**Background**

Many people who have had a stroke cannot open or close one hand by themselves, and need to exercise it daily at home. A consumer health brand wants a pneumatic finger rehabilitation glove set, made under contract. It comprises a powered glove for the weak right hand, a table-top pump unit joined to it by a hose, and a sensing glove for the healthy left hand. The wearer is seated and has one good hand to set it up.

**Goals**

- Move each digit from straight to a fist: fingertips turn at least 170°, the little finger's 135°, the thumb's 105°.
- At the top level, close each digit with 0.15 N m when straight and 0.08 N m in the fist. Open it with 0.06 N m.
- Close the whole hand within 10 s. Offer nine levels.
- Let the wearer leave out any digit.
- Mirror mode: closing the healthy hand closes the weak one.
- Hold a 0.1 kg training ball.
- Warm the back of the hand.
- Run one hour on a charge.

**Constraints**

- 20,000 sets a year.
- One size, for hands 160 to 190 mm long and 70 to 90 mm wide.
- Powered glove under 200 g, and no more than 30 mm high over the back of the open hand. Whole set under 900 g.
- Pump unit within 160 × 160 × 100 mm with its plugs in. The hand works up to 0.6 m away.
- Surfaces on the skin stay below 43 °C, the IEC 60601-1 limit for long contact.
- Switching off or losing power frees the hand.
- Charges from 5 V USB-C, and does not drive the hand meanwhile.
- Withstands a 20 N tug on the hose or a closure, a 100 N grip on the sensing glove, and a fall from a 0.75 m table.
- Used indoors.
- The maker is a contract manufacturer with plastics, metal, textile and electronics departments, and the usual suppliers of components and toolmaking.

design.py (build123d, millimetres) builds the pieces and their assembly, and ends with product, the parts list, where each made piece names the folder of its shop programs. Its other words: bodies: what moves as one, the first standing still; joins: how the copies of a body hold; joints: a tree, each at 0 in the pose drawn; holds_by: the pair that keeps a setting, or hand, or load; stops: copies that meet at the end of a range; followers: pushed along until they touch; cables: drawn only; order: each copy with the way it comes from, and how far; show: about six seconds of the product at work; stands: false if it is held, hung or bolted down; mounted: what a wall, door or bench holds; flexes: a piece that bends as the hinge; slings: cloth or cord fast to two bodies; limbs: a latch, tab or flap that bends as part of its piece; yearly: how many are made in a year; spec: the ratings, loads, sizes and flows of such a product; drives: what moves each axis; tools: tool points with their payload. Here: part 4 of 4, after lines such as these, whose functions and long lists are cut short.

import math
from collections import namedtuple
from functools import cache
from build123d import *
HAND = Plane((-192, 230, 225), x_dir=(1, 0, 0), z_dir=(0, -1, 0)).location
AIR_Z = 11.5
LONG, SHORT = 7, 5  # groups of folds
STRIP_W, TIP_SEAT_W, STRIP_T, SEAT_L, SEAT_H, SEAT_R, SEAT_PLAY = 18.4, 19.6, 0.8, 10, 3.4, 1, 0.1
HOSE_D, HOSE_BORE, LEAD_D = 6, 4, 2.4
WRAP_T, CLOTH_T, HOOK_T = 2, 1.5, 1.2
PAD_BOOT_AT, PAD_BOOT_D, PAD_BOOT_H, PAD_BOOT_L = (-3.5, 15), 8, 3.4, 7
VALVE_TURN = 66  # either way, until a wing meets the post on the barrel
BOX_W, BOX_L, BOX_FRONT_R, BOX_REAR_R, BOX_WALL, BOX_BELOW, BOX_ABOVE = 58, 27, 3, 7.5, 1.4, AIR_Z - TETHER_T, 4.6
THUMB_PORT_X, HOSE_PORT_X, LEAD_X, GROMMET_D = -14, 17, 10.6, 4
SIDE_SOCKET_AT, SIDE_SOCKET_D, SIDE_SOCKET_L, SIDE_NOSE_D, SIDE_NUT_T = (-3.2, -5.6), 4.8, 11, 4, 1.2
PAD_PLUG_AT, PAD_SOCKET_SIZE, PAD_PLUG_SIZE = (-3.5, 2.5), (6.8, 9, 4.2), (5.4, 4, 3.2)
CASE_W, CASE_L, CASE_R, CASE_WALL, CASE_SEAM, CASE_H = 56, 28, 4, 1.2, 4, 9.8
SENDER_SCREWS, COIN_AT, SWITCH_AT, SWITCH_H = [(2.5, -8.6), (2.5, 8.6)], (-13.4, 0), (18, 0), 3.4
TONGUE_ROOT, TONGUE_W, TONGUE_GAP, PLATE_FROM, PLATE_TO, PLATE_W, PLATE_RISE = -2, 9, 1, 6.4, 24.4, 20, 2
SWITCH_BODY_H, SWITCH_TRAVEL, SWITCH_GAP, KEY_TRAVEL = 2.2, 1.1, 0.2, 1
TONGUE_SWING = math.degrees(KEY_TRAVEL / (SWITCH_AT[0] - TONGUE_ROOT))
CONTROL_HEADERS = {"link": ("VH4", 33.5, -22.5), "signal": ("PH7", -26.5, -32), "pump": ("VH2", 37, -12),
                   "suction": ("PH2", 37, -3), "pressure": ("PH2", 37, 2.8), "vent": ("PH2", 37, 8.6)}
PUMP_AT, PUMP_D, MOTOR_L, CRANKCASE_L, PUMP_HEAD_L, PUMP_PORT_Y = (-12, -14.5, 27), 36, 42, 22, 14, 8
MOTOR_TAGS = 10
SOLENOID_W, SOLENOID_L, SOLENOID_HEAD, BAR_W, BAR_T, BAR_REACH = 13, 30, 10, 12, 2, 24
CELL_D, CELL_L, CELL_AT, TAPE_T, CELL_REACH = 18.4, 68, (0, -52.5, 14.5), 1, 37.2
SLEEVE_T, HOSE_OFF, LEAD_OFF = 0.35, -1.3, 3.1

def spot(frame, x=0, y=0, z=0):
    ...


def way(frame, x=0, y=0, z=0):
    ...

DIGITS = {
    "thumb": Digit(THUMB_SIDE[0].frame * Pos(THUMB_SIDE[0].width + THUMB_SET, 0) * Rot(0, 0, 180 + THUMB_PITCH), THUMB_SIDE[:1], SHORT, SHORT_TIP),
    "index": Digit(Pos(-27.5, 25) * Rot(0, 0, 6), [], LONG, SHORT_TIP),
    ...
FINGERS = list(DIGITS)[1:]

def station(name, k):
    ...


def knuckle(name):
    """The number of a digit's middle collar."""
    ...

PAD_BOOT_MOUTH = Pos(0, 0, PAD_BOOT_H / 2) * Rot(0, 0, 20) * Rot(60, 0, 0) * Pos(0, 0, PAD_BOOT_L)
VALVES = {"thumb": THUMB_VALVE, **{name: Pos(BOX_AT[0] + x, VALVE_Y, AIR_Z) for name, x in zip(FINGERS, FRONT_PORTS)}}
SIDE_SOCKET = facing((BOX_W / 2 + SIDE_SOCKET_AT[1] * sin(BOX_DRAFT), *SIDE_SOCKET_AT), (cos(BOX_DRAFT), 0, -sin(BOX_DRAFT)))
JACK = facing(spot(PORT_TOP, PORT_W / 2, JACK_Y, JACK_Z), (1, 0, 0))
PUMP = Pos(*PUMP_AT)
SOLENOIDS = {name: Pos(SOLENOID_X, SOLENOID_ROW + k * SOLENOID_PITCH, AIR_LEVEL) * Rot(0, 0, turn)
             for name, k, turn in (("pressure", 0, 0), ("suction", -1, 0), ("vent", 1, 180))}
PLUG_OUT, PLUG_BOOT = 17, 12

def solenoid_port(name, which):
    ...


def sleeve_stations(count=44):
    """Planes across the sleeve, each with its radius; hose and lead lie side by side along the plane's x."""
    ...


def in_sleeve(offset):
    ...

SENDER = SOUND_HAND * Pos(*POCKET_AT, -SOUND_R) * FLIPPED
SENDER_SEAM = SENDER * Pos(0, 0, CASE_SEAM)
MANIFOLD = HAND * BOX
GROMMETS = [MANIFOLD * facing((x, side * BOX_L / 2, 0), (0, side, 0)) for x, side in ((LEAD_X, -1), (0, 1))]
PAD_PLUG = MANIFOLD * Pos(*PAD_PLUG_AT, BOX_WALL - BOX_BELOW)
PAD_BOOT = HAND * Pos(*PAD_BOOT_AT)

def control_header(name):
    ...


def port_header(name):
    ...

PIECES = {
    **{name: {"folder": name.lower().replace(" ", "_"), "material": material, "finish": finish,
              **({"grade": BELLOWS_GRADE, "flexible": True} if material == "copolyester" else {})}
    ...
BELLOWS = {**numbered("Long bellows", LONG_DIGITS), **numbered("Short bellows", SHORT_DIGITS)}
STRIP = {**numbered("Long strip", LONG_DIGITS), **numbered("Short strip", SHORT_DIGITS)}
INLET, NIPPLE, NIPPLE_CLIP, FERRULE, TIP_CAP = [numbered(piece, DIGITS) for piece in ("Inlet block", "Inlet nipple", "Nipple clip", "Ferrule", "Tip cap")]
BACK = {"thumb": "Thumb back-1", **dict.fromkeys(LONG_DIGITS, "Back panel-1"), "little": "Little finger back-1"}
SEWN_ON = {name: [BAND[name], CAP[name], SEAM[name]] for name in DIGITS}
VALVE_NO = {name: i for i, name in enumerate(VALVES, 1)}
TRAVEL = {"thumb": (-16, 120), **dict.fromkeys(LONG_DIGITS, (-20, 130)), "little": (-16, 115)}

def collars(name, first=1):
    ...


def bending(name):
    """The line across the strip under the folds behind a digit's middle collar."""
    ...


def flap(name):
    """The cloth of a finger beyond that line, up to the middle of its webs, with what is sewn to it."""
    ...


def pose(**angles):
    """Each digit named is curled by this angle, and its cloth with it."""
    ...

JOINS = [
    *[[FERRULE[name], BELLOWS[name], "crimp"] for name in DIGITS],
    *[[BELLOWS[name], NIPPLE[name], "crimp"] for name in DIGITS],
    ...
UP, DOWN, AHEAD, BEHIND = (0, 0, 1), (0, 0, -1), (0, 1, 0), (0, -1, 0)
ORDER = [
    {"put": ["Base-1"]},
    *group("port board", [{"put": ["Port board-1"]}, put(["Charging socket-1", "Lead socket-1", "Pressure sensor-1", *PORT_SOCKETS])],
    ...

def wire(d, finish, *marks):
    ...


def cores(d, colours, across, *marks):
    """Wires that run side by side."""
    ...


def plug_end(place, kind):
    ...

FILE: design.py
def coil_tags(name):
    return spot(SOLENOIDS[name], -12, 0, SOLENOID_W / 2 - 1.3), DOWN


# Each coil lead lies in a service loop in front of the pump.
COIL_LEADS = {
    "suction": [((34, -9, 33), (-0.3, 1, -0.3)), ((28, 7, 29), (-0.8, 1, 0)), ((10, 10, 29), (-1, 0, 0)), ((-28, 10, 29), (-1, 0, 0)),
                ((-36, 18, 27), (0, 1, -0.2)), ((-28, 26, 25), (1, 0, 0)), ((-8, 25, 27), (1, -0.4, 0.2))],
    "pressure": [((37, -2, 34), (0, 1, -0.3)), ((30, 11, 32.5), (-1, 0.7, 0)), ((10, 13, 34), (-1, 0, 0)), ((-27, 13, 34), (-1, 0, 0)),
                 ((-37, 23, 32), (0, 1, -0.2)), ((-27, 32, 29), (1, 0, -0.1)), ((-5, 32, 28), (1, 0, 0))],
    "vent": [((39, 4, 35), (0.2, 1, -0.1)), ((31, 16, 36), (-1, 0.3, 0)), ((-2, 17, 36.5), (-1, 0, 0)), ((-8, 22, 35), (0, 1, -0.3)),
             ((-2, 27, 33), (1, 0, -0.1)), ((33, 27, 30), (1, 0.2, 0)), ((41, 38, 27), (0, 1, -0.1)), ((33, 47.5, 27), (-1, 0.1, 0))],
}


PAD_CORES = ("red", "black", "white")


def reverse(mark):
    return mark[0], -Vector(mark[1])


def on(frame, point, direction):
    return spot(frame, *point), way(frame, *direction)


PAD_SHEATH = [on(GROMMETS[1], (0, 0, -4), UP), on(GROMMETS[1], (0, 0, 2), UP), on(HAND, (0.8, 2, 10.4), (-0.1, 1, -0.4)),
              on(PAD_BOOT * PAD_BOOT_MOUTH, (0, 0, 0), DOWN), on(PAD_BOOT * PAD_BOOT_MOUTH, (0, 0, 2 - PAD_BOOT_L), DOWN)]


product = {
    "name": "Pneumatic finger rehabilitation glove with pump unit and sensing glove",
    "yearly": 20000,
    "pieces": PIECES,
    "bodies": {
        "hand": ["Base-1"],
        **{f"{name} tip": [BELLOWS[name], *collars(name, knuckle(name)), *([BACK[name], *SEWN_ON[name]] if name == "thumb" else [])] for name in DIGITS},
        **{f"{name} lever": [f"Valve lever-{i}", f"Valve clip-{i}"] for name, i in VALVE_NO.items()},
        "pump rotor": ["Pump eccentric-1"],
        "button": ["Palm switch button-1"],
    },
    "joins": JOINS,
    "joints": [
        *[{"name": f"{name} curl", "type": "hinge", "on": "hand", "moves": f"{name} tip", **bending(name), "range": TRAVEL[name], "flexes": BELLOWS[name]}
          for name in DIGITS],
        *[{"name": f"{name} valve", "type": "hinge", "on": "hand", "moves": f"{name} lever",
           "at": spot(HAND * VALVES[name]), "axis": way(HAND * VALVES[name], 0, 0, 1),
           "range": [-VALVE_TURN, VALVE_TURN], "holds_by": [f"Valve liner-{i}", f"Valve lever-{i}"]}
          for name, i in VALVE_NO.items()],
        {"name": "pump", "type": "hinge", "on": "hand", "moves": "pump rotor", "at": PUMP_AT, "axis": [1, 0, 0]},
        {"name": "palm switch", "type": "slide", "on": "hand", "moves": "button", "at": spot(SENDER_SEAM, *SWITCH_AT),
         "axis": way(SENDER, 0, 0, -1), "range": [0, SWITCH_TRAVEL]},
    ],
    "limbs": [
        *[{"name": f"{name} cloth", **flap(name), **bending(name), "range": TRAVEL[name]} for name in FINGERS],
        {"name": "palm key", "of": "Sender lid-1", "box": [[PLATE_FROM - 0.2, -PLATE_W / 2 - 0.2, 0.2], [PLATE_TO + 0.2, PLATE_W / 2 + 0.2, CASE_H]],
         "at": spot(SENDER, TONGUE_ROOT, 0, CASE_H - CASE_WALL / 2), "axis": way(SENDER, 0, 1), "range": [0, TONGUE_SWING]},
    ],
    "followers": [{"joint": "palm switch", "between": ["Palm switch button-1", "palm key"], "toward": -1}],
    # A valve's wings stop on the post of its own barrel, before the vent has passed the digit's port.
    "stops": [
        *[{"joint": f"{name} valve", "at": angle, "between": [f"Valve lever-{i}", f"Valve body-{i}"]}
          for name, i in VALVE_NO.items() for angle in (-VALVE_TURN, VALVE_TURN)],
        {"joint": "palm key", "at": TONGUE_SWING, "between": ["palm key", "Sender board-1"]},
    ],
    # The strip is a strap that is fast to the wrap and to the tip cap; it bends with the cloth under it, and does not stretch.
    "slings": [*[[STRIP[name], "hand", f"{name} tip"] for name in DIGITS], ["Thumb root-1", "hand", "thumb tip"]],
    # The pump's motor gives 7.7 mN m an ampere beyond its idle 0.4 A: 2.2 A running, and 3.5 A at the driver's limit.
    "drives": [
        *[{"joint": f"{name} curl", "by": [NIPPLE[name], BELLOWS[name]], "rated": 0.15, "peak": 0.2, "speed": TRAVEL[name][1]} for name in DIGITS],
        {"joint": "pump", "by": ["Pump motor-1", "Pump eccentric-1"], "rated": 0.013, "peak": 0.023, "speed": 21000},
    ],
    "tools": [{"on": TIP_CAP["index"], "at": spot(HAND * station("index", LONG), 0, 0, STRIP_T), "payload_kg": 0.1}],  # a training ball
    # Rail VBUS: 5 V, 0.6 A from the USB-C socket to the charger on the port board, which reads the cell's thermistor and charges from 0 to 45 C only.
    # Rail VBAT: 3.7 V, 3.1 A running and 4.4 A at most, from the protected cell by the battery lead (VH, 10 A), a 5 A fuse and the link lead (VH).
    # Rail +3V3: a buck-boost converter from VBAT, so that controller, receiver and keys ride through the pump's start.
    # Rail VDRIVE: VBAT through the stop switch Q1. The power key's own chip toggles it, not the controller, and it is off while a charger is plugged in.
    # Pump, 2.2 A: from VDRIVE by Q3 and the pump lead (VH); a shunt and a comparator limit it to 3.5 A.
    # Three solenoid valves, 0.2 A each: from VDRIVE by Q4 to Q6 and the coil leads. Pump and coils have their flyback diodes.
    # Heating pad, 0.27 A: from VDRIVE by Q7, the link lead, a resetting fuse, the jack, the glove lead, a plug in the manifold and the pad's sheathed
    # lead. Its thermistor comes back by the glove lead and the signal lead, and the controller holds it at 40 C. The glove lead's fourth core
    # serves the side socket.
    # Pressure sensor: on the port board, by the signal lead. The nine levels are pressures at which the pump stops, however many fingers are open.
    # Palm switch: sender board on its own CR2032, 3 V 12 mA, by radio to the control board's receiver.
    # Pressure and suction valve both on: the pump fills the glove from the room. Both off: it empties the glove through the silencer.
    # The vent valve joins the glove to the sensor under current, and to the room without. So the power key, a flat cell or a blown fuse
    # lets go of each finger whose valve is open, from pressure and from vacuum; a shut valve has opened its finger to the room already.
    # The leads to the control board are long enough to lift the housing 90 mm, 30 clear of the base's posts, and unplug them:
    # link 130 mm, signal 190, pump 160 or more, and coils 150.
    "cables": [
        *cores(1.6, ("red", "black", "yellow"), (1.3, 0, -1.3), ((CELL_AT[0] + CELL_L / 2, CELL_AT[1] + 6, CELL_AT[2]), (1, 0.6, 0.3)),
               ((40, -43.5, 22), (0.2, 0.1, 1)), ((42.5, -42.5, 32), (0.6, 0.2, 1)), ((48.5, -40, 35.5), (1, 0.6, -0.1)),
               reverse(plug_end(port_header("battery"), "VH3"))),
        *cores(1.6, ("red", "black", "yellow", "white"), (2, 0, 0), plug_end(port_header("link"), "VH4"), ((44, -33, 38), (-1, -1, 0.1)),
               ((35, -46, 33), (-0.4, -1, -0.2)), ((32, -58.5, 44), UP), ((32, -58.5, 65), UP), ((32, -52.5, 72), AHEAD), ((32, -46.5, 65), DOWN),
               ((32.5, -46.5, 47), DOWN), ((33.5, -40.5, 39.5), AHEAD), reverse(plug_end(control_header("link"), "VH4"))),
        wire(3, "grey plastic", plug_end(port_header("signal"), "PH7"), ((52, -22, 38), (0, -0.2, 1)), ((47, -39, 54), (-0.5, -1, 0.3)),
             ((32, -52.5, 56), (-1, -0.1, 0)), ((0, -56, 55), (-1, -0.1, 0)), ((-29, -57, 57), (-1, 0, 0)), ((-41.5, -56, 45), (0, 0.15, -1)),
             ((-32, -50, 35), (1, 0.6, 0)), ((CONTROL_HEADERS["signal"][1], -44, 44), (0, 0.4, 1)),
             reverse(plug_end(control_header("signal"), "PH7"))),
        *[wire(1.6, f"{colour} plastic", plug_end(control_header("pump") * Pos(2 * side, 0), "VH2"),
               ((32 - 2 * side, -19 + side, 34.5 + side), (-0.3, 1, 0)), ((29 + side, -6, 40 - side), (-0.4, 1, 0.5)), ((14, 5 + side, 43 - side), (-1, 0.2, 0)),
               ((-28, 5 + side, 43 - side), (-1, 0.1, 0)), ((-42, 18 + 3 * side, 39), (-0.4, 1, -0.4)), ((-49, 25 + 4 * side, 35 - side), (-1, 0, -0.2)),
               ((-56, 14, 35 - 2 * side), (0, -1, 0.2)), ((-56.5, 1 - MOTOR_TAGS + side * MOTOR_TAGS, 38 - 3 * side), (0, -1, -0.2)),
               (spot(PUMP, -MOTOR_L - 2, side * MOTOR_TAGS, 1.2), DOWN))
          for colour, side in (("red", -1), ("black", 1))],
        *[core for name, marks in COIL_LEADS.items()
          for core in cores(1.1, ("blue", "white"), (0.8, 0.8, 0.9), plug_end(control_header(name), "PH2"), *marks, coil_tags(name))],
        wire(LEAD_D, "black rubber", ((spot(JACK, 0, 0, PLUG_OUT) + Vector(0, PLUG_BOOT, 0)), AHEAD), ((67, 52, 4), (-0.4, 1, -0.2)),
             ((45, 70, 1.4), (-1, 0.1, 0)), ((14, 70, 2), (-1, 0, 0.1)), ((4, 79, 5), (0, 1, 0.3)), ((14, 88, 8.6), (1, 0, 0.1)),
             *[(plane.origin + plane.x_dir * LEAD_OFF, -plane.z_dir) for plane, _ in sleeve_stations()[:0:-1]], (in_sleeve(LEAD_OFF)[0], UP),
             on(MANIFOLD, (LEAD_X, -BOX_L / 2 - 2, 0), AHEAD), on(MANIFOLD, (LEAD_X, -BOX_L / 2 + 4, 0), AHEAD)),

        *cores(0.8, PAD_CORES, (0.6, 0, 0.6), on(MANIFOLD, (LEAD_X, -BOX_L / 2 + 4, 0), (-0.4, 1, -0.2)), on(MANIFOLD, (6, -6, -1.8), (-1, -0.2, -0.3)),
               on(MANIFOLD, (1.4, -9.2, -5), (-0.8, -0.6, -0.7)), on(MANIFOLD, (-1.8, -9.9, -6.8), (-1, 0.3, -0.1)),
               on(PAD_PLUG, (0, -PAD_SOCKET_SIZE[1], PAD_SOCKET_SIZE[2] / 2), AHEAD)),
        wire(LEAD_D, "black rubber", *PAD_SHEATH),
        *cores(0.6, PAD_CORES, (0.65, 0, 0), on(PAD_PLUG, (0, 1, PAD_SOCKET_SIZE[2] / 2), AHEAD), on(MANIFOLD, (-1.8, 6.6, -3.6), (0.4, 0.2, 1)), *PAD_SHEATH,
               on(PAD_BOOT, (0, -0.2, -0.6), DOWN), on(PAD_BOOT, (0, 2, -WRAP_T - 0.7), AHEAD), on(PAD_BOOT, (0, PAD_BOOT_D, -WRAP_T - 0.3), AHEAD)),
        *cores(0.8, ("white", "black"), way(HAND, 0, 1), on(MANIFOLD, (LEAD_X, -BOX_L / 2 + 4, 0), (0, 0.6, -1)),
               on(MANIFOLD, (11.5, -6, -4.4), (0.5, 0.6, -0.6)), (spot(MANIFOLD * SIDE_SOCKET, 0, 0, -BOX_WALL - SIDE_SOCKET_L), way(HAND, 1))),
    ],
    "order": ORDER,
    "show": [
        {"move": {**pose(thumb=30, index=80, middle=80, ring=80, little=70), "pump": 1440, "palm key": TONGUE_SWING}, "seconds": 1.6},
        {"move": {**pose(**dict.fromkeys(DIGITS, 0)), "pump": 2880, "palm key": 0}, "seconds": 1.4},
        {"move": {f"{name} valve": VALVE_TURN for name in ("middle", "ring", "little")}, "seconds": 0.6},
        {"move": {**pose(thumb=45, index=70), "pump": 4320}, "seconds": 1.2},
        {"move": {**pose(thumb=0, index=0), "pump": 5760}, "seconds": 1},
        {"move": {f"{name} valve": 0 for name in ("middle", "ring", "little")}, "seconds": 0.6},
    ],
    "stands": False,
    "mounted": ["Wrist wrap-1", "Sensing cuff-1"],  # the wearer's hands hold these, and the unit stands on its feet
    "spec": {
        "grams": 735,
        "volts": 3.7, "watts": 6, "run_hours": 1,  # three sessions: the pump half of the time 4.1 W, valves 1.3, heating pad 0.4, boards 0.2
        "hot": {"Heating pad-1": 42},
        "loads": [{"in": copy, "bar": 1.5} for copy in (BELLOWS["index"], "Distributor-1")],
        "flows": [{"of": "air", "bar": 1.5, "bore": 1.2, "in": solenoid_port("suction", "top")[0] + Vector(0, 0, 3),
                   "out": spot(HAND * station(name, digit.groups), 0, 1, AIR_Z),
                   "open": {f"{name} valve": 0}, "shut": {f"{name} valve": VALVE_TURN}} for name, digit in DIGITS.items()],
    },
}
